**Background**

Drivers who break down need a sign to stand on the road behind the car. It has to be seen by headlamp at night and by eye in daylight. The product is a folding roadside warning triangle with a red reflective border, a fluorescent area inside it and an open centre. It lives in the car boot for years and is set up in a minute, often in the dark.

**Goals**

- Meet UN Regulation 27:
  - side of 450 to 550 mm, measured to the theoretical corners
  - reflective border 25 to 50 mm wide, with no more than 5 mm of plain edging
  - at least 315 cm² of visible fluorescent area
  - open centre with a side of at least 70 mm
  - at least 50 mm of clearance under the sign
  - no more than 50 mm of movement at the top under a 2 N push square to the face, with the base held
  - stays standing at a wind pressure of 180 Pa
- Bear a 20 N hand load pressing down on the top.
- Set up and fold without tools or loose pieces. Any catch works by hand with 10 to 50 N.
- Moving parts stay where the user lets go of them.

**Constraints**

- Folded, the rigid parts fit within 500 × 80 × 45 mm. Soft parts may be tucked round them.
- Mass is 0.8 kg at most.
- It is stored at −20 to +65 °C and used in rain and road dirt.
- Volume is 300,000 a year.
- The maker is a plastics moulder with a press shop. Long mouldings must come from plain two-plate tools without moving cores.

## Design

**What the numbers ask for**

Three demands pull against each other. The sign must be at least 450 mm on a side, fold into 80 × 45 mm, and stand in wind at under 0.8 kg. The hand load is small: 20 N on the top puts 20 / (2 cos 30°) = 11.5 N along each sloping side. With the sign's own 6.6 N, each of four feet carries about 6.7 N.

**Three sides that fold flat**

A rigid triangle of this size cannot fit an 80 mm height. Three loose sides would pack, but they mean three joints to make in the dark. So the bottom side stays fixed to a stand, a side arm pivots at each of its ends, and only the apex is closed by hand.

The pivots are 405 mm apart. With arms 34 mm wide, the theoretical side is 405 + 2 × 17 × √3 = 464 mm.

Each arm has a round head, which the reflector fills, and a plain tail hidden behind the next arm's head. The overlaps therefore run in a cycle, and one reflector shape serves all three sides. Otherwise one arm would need two heads and another two tails.

The cycle has a price. The right arm starts in front of the bottom arm and must end behind the left arm. On a square pivot its tip would have to be bent back about 27.5 mm. Instead its pivot leans 4.5°, which moves the tip back 405 × sin 60° × sin 4.5° = 27.5 mm. The tips then meet unstrained.

**A reflector that stays dry behind**

Cube-corner prisms in clear red acrylic return light by total reflection. Light square to the face meets each facet at 55°. Against air, acrylic reflects beyond about 42°; against water, only beyond about 63°. An open-backed lens would fail in rain, so each lens is ultrasonically welded into a tray, round its rim and round the boss that stands in its hole.

The trays are black ABS, which welds to acrylic. They are 7 mm thick with a 1.5 mm floor. The prisms have 2 mm sides and their tips stand 1.5 mm above the floor, still over 1 mm once the weld ridge has melted. The prism band is about 25.7 mm wide, which leaves about 4.1 mm of edging.

**Closing the apex**

A thumbscrew would be slow and could be lost. A split polycarbonate stud in the left arm snaps through the right arm's tail. A conical spigot round it seats in a conical socket and takes the shear, so the stud only holds the tips together.

The barbs are 6.3 mm across on a 5.4 mm hole, so each prong closes by 0.45 mm. Strain is 1.5 × 1.85 × 0.45 / 10.4² = 1.2 %, under the 2 % or so that polycarbonate bears repeatedly. I estimate 17 N to close and 23 N to open.

**Cloth that folds with the arms**

The fluorescent sheet is PVC-coated polyester fabric, 0.5 mm thick. A rigid panel could not fold between the arms. Its hem hangs on two pegs of the bottom arm and its top corner is riveted to the right arm, so raising that arm pulls it taut.

The pegs sit 40 mm inboard of the pivots. On folding, the distance from the top corner to the right peg falls from 367 to about 350 mm, so the cloth goes slack. The opening has a 196 mm side, which leaves about 350 cm² visible. An opening of 217 mm would use up the whole margin.

**Legs that drop as they open**

Legs on vertical hinges would hang as far below the bar folded as open, and the pack would be about 127 mm high. Here each hinge leans outward by about 13° and each leg is bent down 17° just outside its block. Folded, the angles nearly cancel. Opened, the foot sinks 56 mm further and lifts the bar 73 mm clear of the road.

The legs are 12 × 2 mm C45 strip. At the rivet hole, where 7.7 mm of width is left, the stress is at most 6.7 N × 194 mm / 5.1 mm³ = 255 MPa, which C45 bears as rolled, yielding at about 340 MPa. They stow end to end along the bar, two in front and two behind, with about 14 mm between the feet. Their length is therefore tied to the bar's.

The bar is 1.5 mm steel. Aluminium would be lighter, but weight is wanted low down: bar and legs supply about 0.39 kg of ballast.

**Friction that does not fade**

A rivet clamped straight onto plastic loses its load as the plastic creeps, and a leg's rivet would lose it as the faces wear. Each pivot is therefore set onto disc springs:

- An arm has two in series at 330 N. At a friction coefficient of 0.2 on two faces of about 5 mm mean radius, that gives nearly 0.7 N m. A level arm needs about 0.16.
- A leg has one at 500 N, also for about 0.7 N m. With a hand on the apex, the foot turns the leg with 6.7 N × sin 13° × 184 mm = 0.27 N m.

**Heat in the boot**

Between 20 and 65 °C the ABS arm outgrows the steel by 390 mm × 78 × 10⁻⁶ × 45 = 1.4 mm. The bottom arm is held fast at the left corner. Its far peg and rivet sit in slots that allow at least 1.6 mm each way. At −20 °C the arm shrinks by 1.2 mm.

**Making it at 300,000 a year**

- **Arms:** injection moulded, one two-plate tool each. Bosses are cored from front or back, so nothing needs a moving core.
- **Lenses:** 900,000 a year of one shape, moulded against electroformed prism inserts.
- **Stud:** moulded with the parting along its axis, so slot and barbs need no slide.
- **Hinge blocks:** die-cast zinc. One slide forms both leg slots and the seat for the bar, so all of them open the same way and carry draft.
- **Bar:** pierced and blanked in one stroke, then electrocoated black.
- **Legs:** cut and bent from strip of their own width, so the 3 mm bends lie across the rolling direction.
- **Feet:** moulded soft TPE.
- **Sheet:** cut in one stroke of a steel-rule die.
- **Rivets:** cold-headed steel with hollow tails, zinc plated.
- **Bought:** 10 mm disc springs in two sizes, M4 and M5 washers.

**Order of assembly**

1. Weld the lenses into the trays and the stud into the left arm.
2. Push the hinge blocks onto the bar and stake its tangs.
3. Cap the legs, slide them into their slots, drop in springs and rivets, and set them.
4. Hang the sheet on the bottom arm's pegs, lay the arm on the bar and rivet it.
5. Rivet the right arm to the bottom arm. The springs and the tool go in through a hole in the bar.
6. Rivet the sheet's top corner to the right arm.
7. Rivet the left arm behind the bar.

**Check against the brief**

- Side 464 mm (450 to 550): met.
- Border about 25.7 mm (25 to 50), edging about 4.1 mm (5 at most): met.
- Fluorescent area about 350 cm² (315 at least), opening 196 mm (70 at least): met.
- Clearance 73 mm (50 at least): met.
- Folded 452 × 71 × 39 mm over the rigid parts (500 × 80 × 45): met. The slack cloth is tucked in by hand.
- Mass about 0.7 kg (0.8 at most): met.
- **Wind at 180 Pa: missed.** The sign tips at 6.6 N × 193 mm / 211 mm = 6.0 N, which on 0.083 m² is about 72 Pa. Taking folded length, mass and clearance all to their limits would still give only about 110 Pa. It cannot be approved until the buyer settles a conflict in the brief: even at a friction coefficient of 0.8, good for rubber on a dry road, the feet slide unless the sign weighs 180 × 0.083 / 0.8 = 19 N, or 1.9 kg, and only 0.8 kg is allowed. If the limit is raised, the stand must be weighted to at least that, on stronger legs within the folded size; their present reach is then enough, as tipping takes 19 × 193 / 211 = 17 N against 15 N of wind. The model has neither change yet: it still shows the light stand and the 12 × 2 mm legs.
- 2 N push: to be tested. I estimate 11 to 22 mm.
- 20 N on the top: leg stress and friction hold by the sums above. Buckling of the arms, estimated at 30 to 40 N, is to be tested.
- Catch force and holding friction: to be tested.
- Storage temperature: the rivet's slot leaves only about 0.2 mm beyond the growth, too little for the length tolerance of such a moulding. It must be lengthened. Long storage is to be tested.
- Rain and road dirt: not shown. Tightness of the welds, and rust and grit in the pivots, are to be tested.
- No tools or loose pieces, and two-plate tools for long mouldings: met.
- 300,000 a year: cavities and cycle times are still to be worked out.

Weak spots still open:

- The left arm's root bears only about 12 N at the tip, less than the stud's opening force, so both tips must be held when working it. Its gussets must be deepened until it bears more than those 23 N.
- The left arm has no proper outward stop. It meets a hinge block, and forcing it there can damage the arm. A stop that bears a hand's push must be added.
- A leg forced past its open stop starts to bend the bar at an estimated 14 N on the foot. The bar must be stiffened beside the blocks.
- The stud stands unguarded out of the folded sign's back. It needs a guard that clears the right arm's tail.

design.py (build123d, millimetres) builds the pieces and their assembly, and ends with product, the parts list, where each made piece names the folder of its shop programs. Its other words: bodies: what moves as one, the first standing still; joins: how the copies of a body hold; joints: a tree, each at 0 in the pose drawn; after: joints that move first; holds_by: the pair that keeps a setting, or hand, or load; lifted: off the floor for this move; flexible: thin and springy; stops: copies that meet at the end of a range; order: each copy with the way it comes from, and how far; show: about six seconds of the product at work; set: formed after fitting; slings: cloth or cord fast to two bodies; bends: pressed aside as the other moves; limbs: a latch, tab or flap that bends as part of its piece; yearly: how many are made in a year; spec: the ratings, loads, sizes and flows of such a product; turn: leaves its place by turning.

FILE: design.py
"""Folding roadside warning triangle: three reflector arms and a fluorescent sheet on a steel stand."""
from math import cos, radians, sin, sqrt, tan

from build123d import *


SIDE = 405  # between the pivots, equilateral
HEIGHT = SIDE * sin(radians(60))
PIVOT_Z = 105
DRAFT = 1

# The three arms share one tray: along x, head at 0 and tail at SIDE, back on z = 0, inner edge toward +y
ARM_W, ARM_T, RIM, END_WALL, LAP_PLAY = 34, 7, 2.3, 1.8, 0.2
FLOOR, RIB, HOLE = 1.5, 1.2, 5.4
BOSS_D, SEAT = 11, 5.5
TAIL_END, TAIL_R = 12.5, 6  # the tail ends behind the next arm, this far from the pivot
TAIL_D, CORE_D, WEB = 16, 11.5, 3  # a tail's boss, cored for the washers up to the web that the rivet holds
TIE_X, TIE_Y, TIE_HOLE = SIDE - 15, 4, 4.2  # for the sheet in the right arm, for the bar in the bottom arm
POCKET_END = SIDE - (ARM_W / 2 + LAP_PLAY + END_WALL) / sin(radians(60))  # just short of the next arm's edge

# Left arm
LEFT_GAP = 2  # it swings this far behind the bar
GUSSETS, GUSSET_PITCH, GUSSET_T, GUSSET_H, GUSSET_L, GUSSET_FLAT = 3, 6, 2, 5, 120, 40  # they bridge the lens's end
SPIGOT_D, SPIGOT_H, CONE = 9, 2.5, 19  # carries the shear at the apex

# Right arm
RIGHT_GAP, LEAN = 3.8, 4.5  # it folds in front of the bottom arm; its pivot leans back, so it rises behind the left arm
SOCKET_D, THROAT_D, CATCH, STEP_LEAD = SPIGOT_D + 0.3, 6.5, 5.5, 10  # it catches a stud that is 3 aside
TAB_X, TAB_Y, TAB_L, TAB_T, TAB_H = 380, -13, 16, 2, 6  # folded, it lands on the bottom arm

# Bottom arm
PAD, PAD_D, TIE_PAD = 1.5, 14, 10  # they leave room for the sheet's hem between arm and bar
PEG_PITCH, PEG_D, PEG_H = 325, 5, 2.8  # through the hem into the bar

# Lens: its hole locates it, and its slanted end is free
LENS_PLAY, LENS_RELIEF, LENS_R, LENS_TOP = 0.2, 1, 2, ARM_T
LENS_W, LENS_END = ARM_W - 2 * RIM - 2 * LENS_PLAY, POCKET_END - LENS_RELIEF
SKIN, SKIRT = 1.2, 1.6
RIDGE_W, RIDGE_H = 0.9, 0.4  # energy directors, drawn as moulded: ultrasonic welding melts them flat
PRISM = 2  # side of a hexagonal cube corner
BLOCKS, BLOCK_PITCH, BLOCK_X = 9, 46.5, 8.5
PATCHES, PATCH_PITCH, PATCH_X, PATCH_D = 6, 58.5, 45, 23
FLUTES, FLUTE_PITCH, FLUTE_W, FLUTE_H = 5, 4.6, 3.8, 0.3

# Apex stud
STUD_HEAD_D, STUD_HEAD_H = 10, 1.5
STUD_D, BARB_D, PRONG_W, STUD_SLOT, PRELOAD = 5.2, 6.3, 3, 1.5, 0.05
BARB_LAND, BARB_LEAD, LEAD_IN, LET_GO = 0.4, 1.5, 45, 50  # it closes with about 17 N and opens with 23 N

# Base bar, about the middle of the pivots
BAR_L, BAR_BELOW, BAR_FOOT_X, BAR_SHOULDER = 450, 32, 204, -2
BAR_T, BAR_ABOVE, BAR_R = 1.5, 12, 0.75
BAR_HOLES = [(-SIDE / 2, 0, 5.2), (-PEG_PITCH / 2, TIE_Y, PEG_D + 0.5), (SIDE / 2, 0, 12.5)]  # the last lets the riveting tool in
BAR_SLOTS, SLOT_RUN = [(PEG_PITCH / 2, TIE_Y, PEG_D + 0.5), (TIE_X - SIDE / 2, TIE_Y, TIE_HOLE)], 3  # the arm grows 1.4 more in a hot boot
TANG_W, TANG_PROUD, STAKE_W, STAKE_H = 4, 1.8, 6, 1.2

# Hinge block: x outward along its slots, z along the leg rivets
HINGE_X, HINGE_Z, HINGE_TILT = 213.5, PIVOT_Z - 25, 14
BLOCK_W, BLOCK_H, BLOCK_IN, BLOCK_OUT, BLOCK_TOP, WELL_D = 31, 9.6, 14, 11, PIVOT_Z - 17.7, 10.3
LEG_Y, SLOT_H, SPINE, WALL_X, BLOCK_HOLE = 8.5, 2.3, 5, 7.5, 4.2
SLIT, SOCKET, SLOT_DRAFT = 1.75, TANG_W + 0.15, 1.2
GRIP_RIB, GRIP_PITCH, GRIP_GAP = 1, 6.6, 1.55  # four crush ribs in the slit pinch the painted bar
TANG_ROOT = TANG_W + 2 * BLOCK_OUT * tan(radians(SLOT_DRAFT))

# Leg and foot
LEG_W, LEG_T, LEG_R, LEG_OPEN = 12, 2, 3, 108
LEG_ROOT, LEG_RUN, LEG_DROP = 16, 186, 17
LEG_TIP, LEG_HOLE, TIP_R = 10.2, 4.3, 1
CAP_W, CAP_T, CAP_H = 14, 6, 10
CAP_FLOOR, CAP_GRIP = 2, 0.4
NOTCH_R, NOTCH_DEPTH, NOTCH_UP = 1.5, 0.7, 3.5  # beads in the foot lock into notches of the leg's tip
KNEE = (LEG_ROOT + LEG_RUN * cos(radians(LEG_DROP)), -LEG_RUN * sin(radians(LEG_DROP)))
TIP = Pos(KNEE[0], 0, KNEE[1] - LEG_TIP)
SPLAY = radians(LEG_OPEN - 90)
STOP_X = LEG_W / 2 / cos(SPLAY) + (BLOCK_W / 2 - LEG_Y) * tan(SPLAY)  # where the open leg's edge leaves its stop
JAW_Z = SLOT_H / 2 + STOP_X * tan(radians(SLOT_DRAFT))  # of the lower jaw, at the rivet

# Fluorescent sheet, about the middle of its pegs
OPENING = 196
SHEET_T, EAR_R, SHEET_HOLES = 0.5, 10, (PEG_D + 0.2, PEG_D + 0.2, TIE_HOLE)
HEM, HEM_END, CORNER = 12, 180, (193, 10)  # its lower right corner goes round the bottom arm's pads
EDGE = ((270, LAP_PLAY), (80, LAP_PLAY), (-HEM, -2))  # height, gap to the left arm: it laps behind it above, and over its rim below

# Washers (outside, bore, thickness), disc springs and semi-tubular rivets. A pivot's rivet is rolled over onto its springs until they
# are flat, whatever the stack measures; they come back a little, to FITTED. One holds a leg with 0.7 N m, two in series an arm with 0.7
LEG_SPRING, ARM_SPRING, CONE_H, FITTED = (10, 4.2, 0.6), (10, 5.2, 0.5), 0.25, 0.06  # DIN 2093, 500 N and 330 N, drawn free
SMALL, BACKING = (9, 4.3, 0.8), (10, 5.3, 1)  # ISO 7089 M4 and M5
STACK = SEAT + PAD + BAR_T + WEB  # from a corner rivet's head to its washers
LEG_STACK = LEG_T + LEG_SPRING[2] + FITTED  # from a leg rivet's head to the lower jaw
CORNER_RIVET = dict(head_d=9.5, head_h=2, d=5, grip=STACK + BACKING[2] + 2 * (ARM_SPRING[2] + FITTED))
LEG_RIVET = dict(head_d=9, head_h=1.4, d=4, grip=LEG_STACK + BLOCK_H / 2 - JAW_Z + 0.03)
SHEET_RIVET = dict(head_d=9, head_h=1.4, d=4, grip=FLOOR + 0.9 * SHEET_T + SMALL[2])  # it clamps the cloth
BORE, CURL_D, CURL_H = 0.65, 1.6, 0.2  # of a rivet's tail, in diameters

# Each arm lies square on its rivet, and the tips meet without strain
UPRIGHT, FLIP = Rot(90, 0, 0), Rot(180, 0, 0)
RISE = STACK - SEAT - WEB / 2  # from the middle of the bottom arm's web to the face that the right arm turns on
LEANING = Pos(SIDE, 0, ARM_T + RIGHT_GAP - RISE) * Rot(-LEAN, 0, 0)
BOTTOM = Pos(-SIDE / 2, -BAR_T / 2 - PAD, PIVOT_Z) * UPRIGHT
RIGHT = BOTTOM * LEANING * Pos(0, 0, RISE) * Rot(0, 0, 120)
LEFT = Pos(-SIDE / 2, BAR_T / 2 + LEFT_GAP + ARM_T, PIVOT_Z) * Rot(90, 0, 240) * Pos(-SIDE, 0)
APEX = RIGHT.inverse() * LEFT  # the left arm's head, on the right arm's tail
RIVETS = [place * Pos(0, 0, SEAT) for place in (BOTTOM, RIGHT)]
BAR_RIVET = BOTTOM * Pos(TIE_X, TIE_Y, -PAD - BAR_T) * FLIP  # a fifth leg rivet

# The sheet's hem lies in front of the bar, clear of the left arm's swing. Its pegs stand inboard of the pivots,
# so that its edges go slack as the right arm folds
TIE = RIGHT * Pos(TIE_X, TIE_Y, FLOOR)
TIES = [(BOTTOM * Pos((SIDE + s * PEG_PITCH) / 2, TIE_Y, 0.4 - PAD)).position for s in (-1, 1)] + [(TIE * Pos(0, 0, -FLOOR - SHEET_T)).position]
SHEET = Plane((TIES[0] + TIES[1]) / 2, TIES[1] - TIES[0], (TIES[1] - TIES[0]).cross(TIES[2] - TIES[0]))
SHEET_POINTS = [tuple(SHEET.to_local_coords(p))[:2] for p in TIES]

# The leg hinges lean outward, so that the feet drop as the legs swing open.
HINGES = [Rot(0, 0, a) * Pos(HINGE_X, 0, HINGE_Z) * Rot(0, HINGE_TILT, 0) for a in (0, 180)]
PIVOTS = [h * Pos(0, s * LEG_Y, -JAW_Z) * Rot(0, -SLOT_DRAFT, 0) for h in HINGES for s in (1, -1)]  # on the lower jaws
LEGS = [p * Pos(0, 0, LEG_T / 2) * Rot(0, 0, s * (180 - LEG_OPEN)) for p, s in zip(PIVOTS, (1, -1, 1, -1))]
BAR_HINGE = Pos(HINGE_X, HINGE_Z - PIVOT_Z) * Rot(0, 0, -HINGE_TILT)
UP = (Align.CENTER, Align.CENTER, Align.MIN)


def cut_at(x, angle=30):
    """A plane across the arm; at 30 degrees it is parallel to the next arm."""
    return Plane((x, 0, 0), z_dir=Vector(1, 0, 0).rotate(Axis.Z, angle))


def strip(width, cuts, corner, grow=0):
    """An outline that is round about the head and cut off on the slant at its other end."""
    with BuildSketch() as outline:
        with Locations((SIDE, 0)):
            SlotCenterToCenter(2 * SIDE, width + 2 * grow)
        for cut in cuts:
            split(bisect_by=cut.offset(grow), keep=Keep.BOTTOM)
        fillet([v for v in outline.vertices() if v.X > SIDE / 2], corner + grow)
    return outline.sketch


def arm_outline(grow=0):
    return strip(ARM_W, [cut_at(SIDE, a).offset(TAIL_END) for a in (30, -60)], TAIL_R, grow)


def lens_outline(grow=0, end=LENS_END):
    return strip(LENS_W, [cut_at(end)], LENS_R, grow)


def post(x, y, d, foot, top, taper=DRAFT):
    """A drafted round, d across at its foot; top may lie below foot."""
    with BuildPart() as round_:
        with BuildSketch(Plane.XY.offset(foot)), Locations((x, y)):
            Circle(d / 2)
        extrude(amount=top - foot, taper=taper)
    return round_.part


def tray():
    with BuildPart() as arm:
        with BuildSketch():
            add(arm_outline())
        extrude(amount=ARM_T)
        draft(arm.faces().filter_by(Plane.XY, reverse=True), Plane.XY.offset(ARM_T), -DRAFT)
        fillet(arm.edges().group_by(Axis.Z)[0], 1)
        fillet(arm.edges().group_by(Axis.Z)[-1], 0.5)
        with BuildSketch(Plane.XY.offset(ARM_T)):  # the lens pocket, and the cored tail behind a cross wall
            add(arm_outline(-RIM))
            split(bisect_by=cut_at(POCKET_END).offset(RIM), keep=Keep.TOP)
            add(lens_outline(LENS_PLAY, POCKET_END - LENS_PLAY / cos(radians(30))))
        extrude(amount=FLOOR - ARM_T, taper=DRAFT, mode=Mode.SUBTRACT)
        fillet(arm.faces().filter_by(Plane.XY).group_by(Axis.Z)[1].edges(), 0.3)
        with BuildSketch(Plane.XY.offset(FLOOR)), Locations((SIDE, 1)):  # ties the tail's boss to the rim
            Rectangle(RIM, ARM_W - 6)
        extrude(amount=SEAT - FLOOR, taper=DRAFT / 2)
        add(post(0, 0, BOSS_D, FLOOR, SEAT))
        Hole(HOLE / 2)
    return arm.part


def make_arm():
    """The left one. It turns on its tail, square to the bar, and carries the stud."""
    top = ARM_T + LEFT_GAP
    with BuildPart() as gussets:
        with BuildSketch(), Locations((SIDE - GUSSET_L / 2, 0)), GridLocations(0, GUSSET_PITCH, 1, GUSSETS):
            Rectangle(GUSSET_L, GUSSET_T)
        extrude(amount=-GUSSET_H, taper=DRAFT)
        split(bisect_by=Plane((SIDE - GUSSET_FLAT, 0, -GUSSET_H), z_dir=(GUSSET_H, 0, GUSSET_L - GUSSET_FLAT - 1)))
    with BuildPart() as arm:
        add([tray(), gussets.part, post(SIDE, 0, TAIL_D, 0, -GUSSET_H), post(SIDE, 0, TAIL_D, FLOOR, top)])
        add(post(SIDE, 0, CORE_D, -GUSSET_H, top - WEB), mode=Mode.SUBTRACT)
        add(post(0, 0, SPIGOT_D, 0, -SPIGOT_H, CONE))
        with Locations((0, 0), (SIDE, 0)):
            Hole(HOLE / 2)
        with BuildSketch(Plane.XZ), Locations(((STUD_HEAD_D + HOLE) / 4, SEAT)):  # welds the stud
            Trapezoid(RIDGE_W, RIDGE_H, 45, align=(Align.CENTER, Align.MIN))
        revolve(axis=Axis.Z)
    return arm.part


def tip_step(grow=0):
    """The room that the left arm's head takes in the right arm's tail."""
    with BuildPart() as room:
        with BuildSketch(Plane.XY.offset(-grow)), Locations((0, ARM_W / 2 + LAP_PLAY + grow)):
            Rectangle(SIDE, SIDE, align=(Align.CENTER, Align.MAX))
        extrude(amount=ARM_W, taper=-STEP_LEAD)
    return APEX * room.part


def make_right_arm():
    """Its tail is stepped, and lines the left arm's head up. The socket's cone centres the stud, and a chamfer closes its prongs."""
    depth, chamfer_h = (SOCKET_D - THROAT_D) / 2 / tan(radians(CONE)), (THROAT_D - HOLE) / 2 - 0.1
    with BuildPart() as socket:
        with BuildSketch(Plane.XZ):
            Polygon((0, 0), (0, -CATCH), (HOLE / 2, -CATCH), (THROAT_D / 2 - chamfer_h, -depth - chamfer_h), (THROAT_D / 2, -depth),
                    (SOCKET_D / 2, 0), align=None)
        revolve(axis=Axis.Z)
    with BuildPart() as arm:
        add([tray(), post(SIDE, 0, PAD_D, FLOOR, ARM_T), APEX * post(0, 0, TIE_PAD, 2 - CATCH, -CATCH, LEAN + DRAFT)])
        add([tip_step(), APEX * socket.part], mode=Mode.SUBTRACT)
        with Locations((TIE_X, TIE_Y)):
            Hole(TIE_HOLE / 2)
        with BuildSketch(), Locations((TAB_X, TAB_Y)):
            RectangleRounded(TAB_L, TAB_T, 0.5)
        extrude(amount=-TAB_H, taper=DRAFT)
    return arm.part


def make_bottom_arm():
    """Its tail's boss ends in a leaning seat for the right arm."""
    with BuildPart() as boss:
        add(post(SIDE, 0, TAIL_D, FLOOR, 2 * ARM_T))
        split(bisect_by=Plane(LEANING).offset(RISE), keep=Keep.BOTTOM)
    with BuildPart() as cores:  # from both sides, up to the leaning web
        add([post(SIDE, 0, CORE_D, end, LEANING.position.Z) for end in (-PAD, 2 * ARM_T)])
        with Locations(LEANING):
            Box(TAIL_D, TAIL_D, WEB, mode=Mode.SUBTRACT)
    with BuildPart() as arm:
        add([tray(), boss.part, post(TIE_X, TIE_Y, TIE_PAD - 1, FLOOR, LEG_RIVET["grip"] - SMALL[2] - PAD - BAR_T)])
        add([post(x, y, d, 0, -PAD) for x, y, d in ((0, 0, PAD_D), (SIDE, 0, TAIL_D), (TIE_X, TIE_Y, TIE_PAD))])
        with BuildSketch(), Locations((TIE_X, BAR_ABOVE - ARM_W / 2 + 3)):  # keeps the arm from rocking on the bar
            RectangleRounded(RIM, ARM_W - 8, 0.5)
        extrude(amount=-PAD, taper=DRAFT)
        add([post((SIDE + s * PEG_PITCH) / 2, TIE_Y, PEG_D, 0, -PEG_H) for s in (-1, 1)])
        add(cores.part, mode=Mode.SUBTRACT)
        with Locations((0, 0), (SIDE, 0)):
            Hole(HOLE / 2)
        with Locations((TIE_X, TIE_Y)):
            Hole(TIE_HOLE / 2)
    return arm.part


def make_lens():
    valley, land, collar = LENS_TOP - SKIN, FLOOR + RIDGE_H, BOSS_D / 2 + LENS_PLAY
    with BuildPart() as cell:  # the air behind one cube corner: three square facets at right angles
        with BuildSketch(Plane.XY.offset(FLOOR)):
            RegularPolygon(PRISM, 6)
        extrude(amount=ARM_T)
        for a in (0, 120, 240):
            split(bisect_by=Plane((0, 0, valley), z_dir=Vector(sqrt(2), 0, 1).rotate(Axis.Z, a)), keep=Keep.BOTTOM)
    with BuildPart() as block:
        with HexLocations(PRISM, 17, 9, major_radius=True):
            add(cell.part)
        with BuildSketch(Plane.XY.offset(FLOOR)):
            Rectangle(BLOCK_PITCH - RIB, LENS_W - 2 * SKIRT)
        extrude(amount=ARM_T, taper=DRAFT, mode=Mode.INTERSECT)
    with BuildPart() as room:  # within the sealing skirt and the collar round the boss
        with BuildSketch(Plane.XY.offset(FLOOR)):
            add(lens_outline(0.1 - SKIRT))
        extrude(amount=ARM_T, taper=DRAFT)
        Cone(collar + SKIRT - 0.1, collar + SKIRT + 0.1, ARM_T, align=UP, mode=Mode.SUBTRACT)
    with BuildSketch() as patch:
        with GridLocations(0, FLUTE_PITCH, 1, FLUTES):
            Rectangle(PATCH_D + 1, FLUTE_W)
        Circle(PATCH_D / 2, mode=Mode.INTERSECT)
    air = [Pos(BLOCK_X + i * BLOCK_PITCH, 0) * Rot(0, 0, 180 * i) * block.part for i in range(BLOCKS)]
    under = split(room.part, Plane.XY.offset(land + 0.8), Keep.BOTTOM)  # the ribs between the blocks stop short of the weld
    with BuildPart() as lens:
        with BuildSketch(Plane.XY.offset(LENS_TOP)):
            add(lens_outline())
            Circle(collar, mode=Mode.SUBTRACT)
        extrude(amount=land - LENS_TOP)
        draft(lens.faces().filter_by(Plane.XY, reverse=True), Plane.XY.offset(LENS_TOP), -DRAFT)
        with BuildSketch(Plane.XY.offset(land)):  # a pointed ridge all round the skirt, and one round the collar
            add(lens_outline((RIDGE_W - SKIRT) / 2))
            add(lens_outline(-(RIDGE_W + SKIRT) / 2), mode=Mode.SUBTRACT)
            Circle(collar + (SKIRT + RIDGE_W) / 2)
            Circle(collar + (SKIRT - RIDGE_W) / 2, mode=Mode.SUBTRACT)
        extrude(amount=-RIDGE_H, taper=45)
        with BuildSketch(Plane.XY.offset(LENS_TOP)):
            with Locations([(PATCH_X + i * PATCH_PITCH, 0) for i in range(PATCHES)]):
                add(patch.sketch)
        extrude(amount=FLUTE_H)
        add(under, mode=Mode.SUBTRACT)
        add([air[0] & room.part, *air[1:-1], air[-1] & room.part], mode=Mode.SUBTRACT)
    return lens.part


def make_stud():
    """The head's underside is z = 0. The barbs' back slopes bear behind the right arm's socket, and draw the tips together."""
    back = tan(radians(LET_GO))
    catch = -SEAT - CATCH + ((HOLE - STUD_D) / 2 + PRELOAD) / back
    crest = catch - (BARB_D - STUD_D) / 2 / back
    tip = crest - BARB_LAND - BARB_LEAD
    with BuildPart() as stud:
        with BuildSketch(Plane.XZ) as section:
            Polygon((0, STUD_HEAD_H), (0, tip), (BARB_D / 2 - BARB_LEAD * tan(radians(LEAD_IN)), tip), (BARB_D / 2, tip + BARB_LEAD),
                    (BARB_D / 2, crest), (STUD_D / 2, catch), (STUD_D / 2, 0), (STUD_HEAD_D / 2, 0), (STUD_HEAD_D / 2, STUD_HEAD_H), align=None)
            fillet(section.vertices().group_by(Axis.Y)[-1].sort_by(Axis.X)[-1], 0.6)
        revolve(axis=Axis.Z)
        with BuildSketch(Plane.XZ), Locations((0, tip)):
            SlotOverall(2 * (-tip - 0.2), STUD_SLOT, rotation=90)
        extrude(amount=BARB_D / 2, both=True, mode=Mode.SUBTRACT)
        with Locations((0, 0, tip)), GridLocations(0, PRONG_W + BARB_D, 1, 2):  # flats let the prongs close
            Box(2 * BARB_D, BARB_D, -tip - 2, align=UP, mode=Mode.SUBTRACT)
    return stud.part


def bar_outline(proud):
    """Each end has a tapered tang that passes through the hinge block and stands proud of it."""
    end, h, r, t = BAR_L / 2, BLOCK_H / 2, TANG_ROOT / 2, TANG_W / 2
    over = (end - HINGE_X - h * sin(radians(HINGE_TILT))) / cos(radians(HINGE_TILT))
    seat = [(over, h), (0, h), (0, r), (BLOCK_OUT + proud, t), (BLOCK_OUT + proud, -t), (0, -r), (0, -h), (-BLOCK_IN / 2, -h)]
    half = [(end - (BAR_ABOVE - BAR_SHOULDER) * tan(radians(30)), BAR_ABOVE), (end, BAR_SHOULDER),
            *[tuple((BAR_HINGE * Pos(p)).position)[:2] for p in seat], (BAR_FOOT_X, -BAR_BELOW)]
    return half[::-1] + [(-x, y) for x, y in half]


def make_bar(staked=True):
    with BuildPart() as bar:
        with BuildSketch() as blank:
            Polygon(*bar_outline(STAKE_H if staked else TANG_PROUD), align=None)
            fillet(blank.vertices(), BAR_R)
            if staked:
                with Locations(BAR_HINGE * Pos(BLOCK_OUT + STAKE_H / 2, 0)):
                    head = RectangleRounded(STAKE_H, STAKE_W, 0.4)
                mirror(head, Plane.YZ)
            for x, y, d in BAR_HOLES:
                with Locations((x, y)):
                    Circle(d / 2, mode=Mode.SUBTRACT)
            for x, y, w in BAR_SLOTS:
                with Locations((x, y)):
                    SlotCenterToCenter(SLOT_RUN, w, mode=Mode.SUBTRACT)
        extrude(amount=BAR_T)
    return bar.part


def block_hollows():
    """All open toward the middle of the bar: the leg slots, the slit that straddles the bar, and its tang's socket."""
    with BuildPart() as hollows:
        with BuildSketch(Plane.ZY.offset(-STOP_X)), GridLocations(0, SPINE + BLOCK_W / 2, 1, 2):
            Rectangle(SLOT_H, BLOCK_W / 2)
        extrude(amount=2 * BLOCK_W, taper=-SLOT_DRAFT)
        with BuildSketch():  # the end wall, slanted so that the open legs lie flat against it
            y = BLOCK_W / 2 - (STOP_X - WALL_X) / tan(SPLAY)
            Polygon((WALL_X, -y), (STOP_X, -BLOCK_W / 2), (STOP_X, BLOCK_W / 2), (WALL_X, y), align=None)
        extrude(amount=BLOCK_H, both=True, mode=Mode.SUBTRACT)
        with BuildSketch(Plane.ZY):
            Rectangle(BLOCK_H + 2, SLIT)
        with BuildSketch(Plane.ZY.offset(-BLOCK_OUT)):
            Rectangle(SOCKET, SLIT)
        extrude(amount=2 * BLOCK_W, taper=-SLOT_DRAFT)
        with BuildSketch(Plane.XZ), GridLocations(0, (BLOCK_H + TANG_ROOT) / 2, 1, 2):  # room for the corners of the bar
            with GridLocations(0, (BLOCK_H - TANG_ROOT) / 2, 1, 2):
                Rectangle(BAR_R * sqrt(2), BAR_R * sqrt(2), rotation=45)
        extrude(amount=SLIT / 2, both=True)
        with BuildSketch(Plane.ZY), GridLocations(GRIP_PITCH, GRIP_GAP + 0.5, 2, 2):
            Rectangle(GRIP_RIB, 0.5)
        extrude(amount=BLOCK_IN, mode=Mode.SUBTRACT)
    return hollows.part

def make_hinge_block():
    with BuildPart() as block:
        with BuildSketch(), Locations(((BLOCK_OUT - BLOCK_IN) / 2, 0)):
            RectangleRounded(BLOCK_IN + BLOCK_OUT, BLOCK_W, 1.5)
        extrude(amount=BLOCK_H / 2, both=True, taper=DRAFT)
        fillet(block.edges().group_by(Axis.Z)[0] + block.edges().group_by(Axis.Z)[-1], 0.8)
        split(bisect_by=Plane(HINGES[0].inverse() * Pos(0, 0, BLOCK_TOP)), keep=Keep.BOTTOM)  # level under the arms
        add(block_hollows(), mode=Mode.SUBTRACT)
        for d, way in ((BLOCK_HOLE, -1), (WELL_D, 1)):  # the rivet's head and its disc spring go down the well, onto the leg
            add([post(0, y, d, way, way * BLOCK_H, -DRAFT) for y in (LEG_Y, -LEG_Y)], mode=Mode.SUBTRACT)
    return block.part


def notches():
    """In both edges of a leg's tip, which ends on z = 0."""
    with BuildPart() as both:
        with BuildSketch(Plane.YZ), Locations((0, NOTCH_UP)), GridLocations(LEG_W + 2 * (NOTCH_R - NOTCH_DEPTH), 0, 2, 1):
            Circle(NOTCH_R)
        extrude(amount=LEG_T, both=True)
    return both.part


def make_leg():
    with BuildPart() as leg:
        with BuildSketch(Plane.XZ):
            with BuildLine():
                FilletPolyline((0, 0), (LEG_ROOT, 0), KNEE, (KNEE[0], KNEE[1] - LEG_TIP), radius=LEG_R + LEG_T / 2)
            trace(line_width=LEG_T)
        extrude(amount=LEG_W / 2, both=True)
        fillet(leg.edges().filter_by(Axis.X).group_by(Axis.Z)[0], TIP_R)
        add(TIP * notches(), mode=Mode.SUBTRACT)
        Cylinder(LEG_W / 2, LEG_T)
        Hole(LEG_HOLE / 2)
    return leg.part


def make_foot():
    """The leg's tip bottoms on z = 0."""
    with BuildPart() as foot:
        with BuildSketch(Plane.XY.offset(CAP_H - CAP_FLOOR)):
            RectangleRounded(CAP_T, CAP_W, 1)
        extrude(amount=-CAP_H, taper=DRAFT)
        fillet(foot.edges().group_by(Axis.Z)[0], 0.7)
        add(Box(LEG_T - CAP_GRIP, LEG_W, CAP_H, align=UP, mode=Mode.PRIVATE) - notches(), mode=Mode.SUBTRACT)
    return foot.part


def make_sheet():
    left = [(-SIDE / 2 + (y + TIE_Y) / tan(radians(60)) + (ARM_W / 2 + gap) / sin(radians(60)), y) for y, gap in EDGE]
    with BuildPart() as sheet:
        with BuildSketch() as cloth:
            with BuildLine():
                CenterArc(SHEET_POINTS[2], EAR_R, 0, 360)
                Line(left[0], CORNER)
            make_hull()
            Polygon(*left, (HEM_END, -HEM), (HEM_END, CORNER[1]), CORNER, align=None)
            fillet([v for v in cloth.vertices() if v.Y < 2 * HEM], 2)
            with BuildSketch(mode=Mode.SUBTRACT) as opening, Locations((0, HEIGHT / 3 - TIE_Y)):
                RegularPolygon(OPENING / sqrt(3), 3, rotation=90)
                fillet(opening.vertices(), 1)
            for point, d in zip(SHEET_POINTS, SHEET_HOLES):
                with Locations(point):
                    Circle(d / 2, mode=Mode.SUBTRACT)
        extrude(amount=SHEET_T)
    return sheet.part


def make_rivet(head_d, head_h, d, grip, tube=0):
    """The head's underside is z = 0. The hollow tail is rolled over; before that it is a tube."""
    with BuildPart() as rivet:
        with BuildSketch(Plane.XZ):
            with BuildLine():
                Polyline((0, head_h), (0, 0), (head_d / 2, 0), (head_d / 2, head_h / 3))
                TangentArc((0, head_h), (head_d / 2, head_h / 3), tangent=(1, 0))
            make_face()
        revolve(axis=Axis.Z)
        with Locations(FLIP):
            Cylinder(d / 2, grip + tube, align=UP)
        if not tube:
            with Locations((0, 0, -grip - CURL_H * d)):
                Cylinder(CURL_D * d / 2, CURL_H * d, align=UP)
            fillet(rivet.edges().group_by(Axis.Z)[0], 0.75 * CURL_H * d)
        with Locations((0, 0, -grip - 2 * d)):
            Cylinder(BORE * d / 2, 2 * d + CURL_H * d, align=UP, mode=Mode.SUBTRACT)
    return rivet.part


def make_corner_rivet():
    return make_rivet(**CORNER_RIVET)


def make_leg_rivet():
    return make_rivet(**LEG_RIVET)


def make_sheet_rivet():
    return make_rivet(**SHEET_RIVET)


def make_washer(d, hole, t):
    with BuildPart() as washer:
        Cylinder(d / 2, t, align=UP)
        Hole(hole / 2)
    return washer.part


def make_disc_spring(d, hole, t):
    """It stands on its rim."""
    with BuildPart() as spring:
        with BuildSketch(Plane.XZ):
            Polygon((d / 2, 0), (d / 2, t), (hole / 2, CONE_H + t), (hole / 2, CONE_H), align=None)
        revolve(axis=Axis.Z)
    return spring.part


if __name__ == "__main__":
    lens, block, leg, foot = make_lens(), make_hinge_block(), make_leg(), make_foot()
    corner_rivet, leg_rivet = make_corner_rivet(), make_leg_rivet()
    small, backing = make_washer(*SMALL), make_washer(*BACKING)
    leg_spring, arm_spring = make_disc_spring(*LEG_SPRING), make_disc_spring(*ARM_SPRING)
    rims = Pos(0, 0, ARM_SPRING[2] + FITTED - CORNER_RIVET["grip"])
    assembly = Compound(children=[
        Pos(0, BAR_T / 2, PIVOT_Z) * UPRIGHT * make_bar(),  # Base bar-1
        *[place * block for place in HINGES],  # Hinge block
        *[place * leg for place in LEGS],  # Leg
        *[place * TIP * foot for place in LEGS],  # Foot
        *[place * Pos(0, 0, LEG_T) * leg_spring for place in PIVOTS],  # Spring washer
        *[place * leg_rivet for place in [p * Pos(0, 0, LEG_STACK) for p in PIVOTS] + [BAR_RIVET]],  # Leg rivet
        BOTTOM * make_bottom_arm(),  # Bottom arm-1
        RIGHT * make_right_arm(),  # Right arm-1
        LEFT * make_arm(),  # Arm-1
        *[place * lens for place in (BOTTOM, RIGHT, LEFT)],  # Lens
        LEFT * Pos(0, 0, SEAT) * Rot(0, 0, -60) * make_stud(),  # Apex stud-1
        *[place * corner_rivet for place in RIVETS],  # Corner rivet
        *[place * Pos(0, 0, -STACK) * FLIP * backing for place in RIVETS],  # Backing washer
        *[place * rims * way * arm_spring for place in RIVETS for way in (Location(), FLIP)],  # Friction washer
        SHEET.location * make_sheet(),  # Sheet-1
        TIE * make_sheet_rivet(),  # Sheet rivet-1
        TIE * Pos(0, 0, -SHEET_RIVET["grip"]) * small,  # Small washer-1
        BAR_RIVET * Pos(0, 0, -LEG_RIVET["grip"]) * small,  # Small washer-2
    ])


def at(place, x=0, z=0):
    return list((place * Pos(x, 0, z)).position)


def along(place, x=0, y=0, z=0):
    return list((place * Pos(x, y, z)).position - place.position)


# To fold it: spring the left arm forward to draw the stud, swing it out, let the right arm pass down, then lower it.
SPRING, PASS = 1.5, 40
FOLD_LEFT, FOLD_RIGHT, SWING, STOW = 60.1, 59.2, 132.2, LEG_OPEN + 0.6  # to their stops; SWING is the left arm outward
ROOT = SIDE - 8
FOUR = (1, 2, 3, 4)
ARMS = ((1, "Bottom arm-1", BOTTOM), (2, "Right arm-1", RIGHT), (3, "Arm-1", LEFT))
product = {
    "name": "Folding warning triangle",
    "yearly": 300000,
    "pieces": {
        "Base bar": {"folder": "base_bar", "material": "steel DC01", "finish": "black paint", "set": True},
        "Hinge block": {"folder": "hinge_block", "material": "zinc", "finish": "black paint"},
        "Leg": {"folder": "leg", "material": "steel C45", "finish": "black paint"},
        "Foot": {"folder": "foot", "material": "TPE", "finish": "black rubber"},
        "Arm": {"folder": "arm", "material": "ABS", "finish": "black plastic"},
        "Right arm": {"folder": "right_arm", "material": "ABS", "finish": "black plastic"},
        "Bottom arm": {"folder": "bottom_arm", "material": "ABS", "finish": "black plastic"},
        "Lens": {"folder": "lens", "material": "acrylic", "finish": "#c4142c plastic"},
        "Apex stud": {"folder": "apex_stud", "material": "PC", "finish": "black plastic", "flexible": True},
        "Sheet": {"folder": "sheet", "material": "fabric", "finish": "#d62d20 plastic"},  # polyester coated with fluorescent PVC
        "Corner rivet": {"folder": "corner_rivet", "material": "cold-heading steel C10C", "finish": "zinc steel", "set": True},
        "Leg rivet": {"folder": "leg_rivet", "material": "cold-heading steel C10C", "finish": "blackened steel", "set": True},  # black zinc
        "Sheet rivet": {"folder": "sheet_rivet", "material": "cold-heading steel C10C", "finish": "zinc steel", "set": True},
        "Friction washer": {"bought": "disc spring DIN 2093 A10, 10 x 5.2 x 0.5, 330 N", "material": "spring steel", "finish": "zinc steel", "grams": 0.2, "flexible": True},
        "Spring washer": {"bought": "disc spring DIN 2093 10 x 4.2 x 0.6, 500 N", "material": "spring steel", "finish": "zinc steel", "grams": 0.3, "flexible": True},
        "Backing washer": {"bought": "ISO7089 M5"},
        "Small washer": {"bought": "ISO7089 M4"},
    },
    "bodies": {
        "stand": ["Base bar-1"],
        "right arm": ["Right arm-1", "Lens-2", "Sheet rivet-1", "Small washer-1"],
        "left arm": ["Arm-1", "Lens-3", "Apex stud-1", "Backing washer-1"],
        **{f"leg {i}": [f"Leg-{i}", f"Foot-{i}"] for i in FOUR},
    },
    "joins": [
        *[[f"Lens-{i}", arm, "weld"] for i, arm, _ in ARMS],  # ultrasonic
        ["Apex stud-1", "Arm-1", "weld"],  # ultrasonic
        ["Sheet rivet-1", "Small washer-1", "stake"],
        ["Leg rivet-5", "Small washer-2", "stake"],
        *[["Base bar-1", f"Hinge block-{i}", "stake"] for i in (1, 2)],
        *[[f"Corner rivet-{i}", f"Friction washer-{2 * i}", "stake"] for i in (1, 2)],
        *[[f"Leg rivet-{i}", f"Hinge block-{(i + 1) // 2}", "stake"] for i in FOUR],
        *[[f"Foot-{i}", f"Leg-{i}", "snap"] for i in FOUR],  # stretched on, until the beads drop into the notches
    ],
    "joints": [
        {"name": "left", "type": "hinge", "on": "stand", "moves": "left arm", "at": at(RIVETS[0], z=-STACK),
         "axis": along(RIVETS[0], z=1), "range": [-FOLD_LEFT, SWING], "after": {"right": FOLD_RIGHT},  # outward, only the stud must be out
         "holds_by": ["Friction washer-1", "Backing washer-1"]},
        {"name": "right", "type": "hinge", "on": "stand", "moves": "right arm", "at": at(RIVETS[1]),
         "axis": along(RIVETS[1], z=1), "range": [0, FOLD_RIGHT], "after": {"sprung arm": SPRING, "left": PASS},
         "holds_by": ["Corner rivet-2", "Right arm-1"]},
        *[{"name": f"leg {i}", "type": "hinge", "on": "stand", "moves": f"leg {i}", "at": at(place),
           "axis": along(place, z=1 if i % 2 else -1), "range": [0, STOW], "lifted": True,
           "holds_by": [f"Spring washer-{i}", f"Leg-{i}"]} for i, place in zip(FOUR, LEGS)],
    ],
    "limbs": [{"name": "sprung arm", "of": "Arm-1", "box": [[-ARM_W, -ARM_W, -ARM_T], [ROOT, ARM_W, 2 * ARM_T]],
               "at": at(LEFT, ROOT, FLOOR), "axis": along(LEFT, y=1), "range": [0, SPRING], "with": ["Lens-3", "Apex stud-1"]}],
    "bends": [["Apex stud-1", "Right arm-1"],  # the prongs close
              *[["Sheet-1", c] for c in ("sprung arm", "Lens-3")]],  # it brushes past the slack cloth above the bar; the hem is out of its way
    "slings": [["Sheet-1", "stand", "right arm"]],  # taut, it stops the right arm at the apex
    "stops": [
        {"joint": "left", "at": -FOLD_LEFT, "between": ["sprung arm", "Hinge block-1"]},
        {"joint": "left", "at": SWING, "between": ["sprung arm", "Hinge block-2"]},
        {"joint": "right", "at": FOLD_RIGHT, "between": ["Right arm-1", "Bottom arm-1"]},
        *[{"joint": f"leg {i}", "at": 0, "between": [f"Leg-{i}", f"Hinge block-{(i + 1) // 2}"]} for i in FOUR],
        *[{"joint": f"leg {i}", "at": STOW, "between": [f"Leg-{i}", "Base bar-1"]} for i in FOUR],
    ],
    "order": [
        {"put": ["Base bar-1"]},
        *[{"put": [f"Hinge block-{i}"], "from": along(place, 1), "travel": 40} for i, place in zip((1, 2), HINGES)],
        *[step for i, place in zip(FOUR, LEGS) for step in (
            {"group": f"leg {i}", "steps": [{"put": [f"Leg-{i}"]}, {"put": [f"Foot-{i}"], "from": along(place, z=-1), "travel": 15}]},
            {"put": [f"@leg {i}"], "from": along(place, 1), "travel": 25},
            *[{"put": [f"{piece}-{i}"], "from": along(place, z=1), "travel": 15} for piece in ("Spring washer", "Leg rivet")])],
        *[{"group": f"arm {i}", "steps": [{"put": [arm]}, *[{"put": [c], "from": along(place, z=1), "travel": 20}
                                                            for c in [f"Lens-{i}"] + ["Apex stud-1"] * (i == 3)]]} for i, arm, place in ARMS],
        *[{"put": [c], "from": [0, -1, 0], "travel": 30} for c in ("Sheet-1", "@arm 1", "Small washer-2")],
        {"put": ["Leg rivet-5"], "from": [0, 1, 0], "travel": 15},
        *[{"put": [c], "from": along(RIGHT, z=way), "travel": 30} for c, way in (
            ("@arm 2", 1), ("Backing washer-2", -1), ("Friction washer-3", -1), ("Friction washer-4", -1), ("Corner rivet-2", 1),
            ("Small washer-1", -1), ("Sheet rivet-1", 1))],
        {"put": ["@arm 3"], "turn": {"at": at(LEFT, ROOT, ARM_T), "axis": along(LEFT, y=1), "angle": SPRING}, "from": along(LEFT, y=-1), "travel": 60},
        *[{"put": [c], "from": [0, way, 0], "travel": 30} for c, way in (
            ("Backing washer-1", 1), ("Friction washer-1", 1), ("Friction washer-2", 1), ("Corner rivet-1", -1))],
    ],
    "show": [
        {"move": {"sprung arm": SPRING}, "seconds": 0.3},
        {"move": {"left": PASS}, "seconds": 0.5},
        {"move": {"right": 59, "sprung arm": 0}, "seconds": 0.7},
        {"move": {"left": -60}, "seconds": 0.8},
        {"move": {f"leg {i}": LEG_OPEN for i in FOUR}, "seconds": 0.9},
        {"move": {f"leg {i}": 0 for i in FOUR}, "seconds": 0.9},
        {"move": {"left": PASS}, "seconds": 0.8},
        {"move": {"right": 0, "sprung arm": SPRING}, "seconds": 0.7},
        {"move": {"left": 0}, "seconds": 0.5},
        {"move": {"sprung arm": 0}, "seconds": 0.3},
    ],
    "spec": {"size": [535, 395, 473], "grams": 672,
             "loads": [{"on": "Arm-1", "newtons": 2, "way": [0, 1, 0], "at": at(LEFT, 0, ARM_T)},  # the regulation's push
                       {"on": "Arm-1", "newtons": 20, "way": [0, 0, -1], "at": at(LEFT, -ARM_W / 2, ARM_T / 2)}]},  # a hand that steadies the apex
}
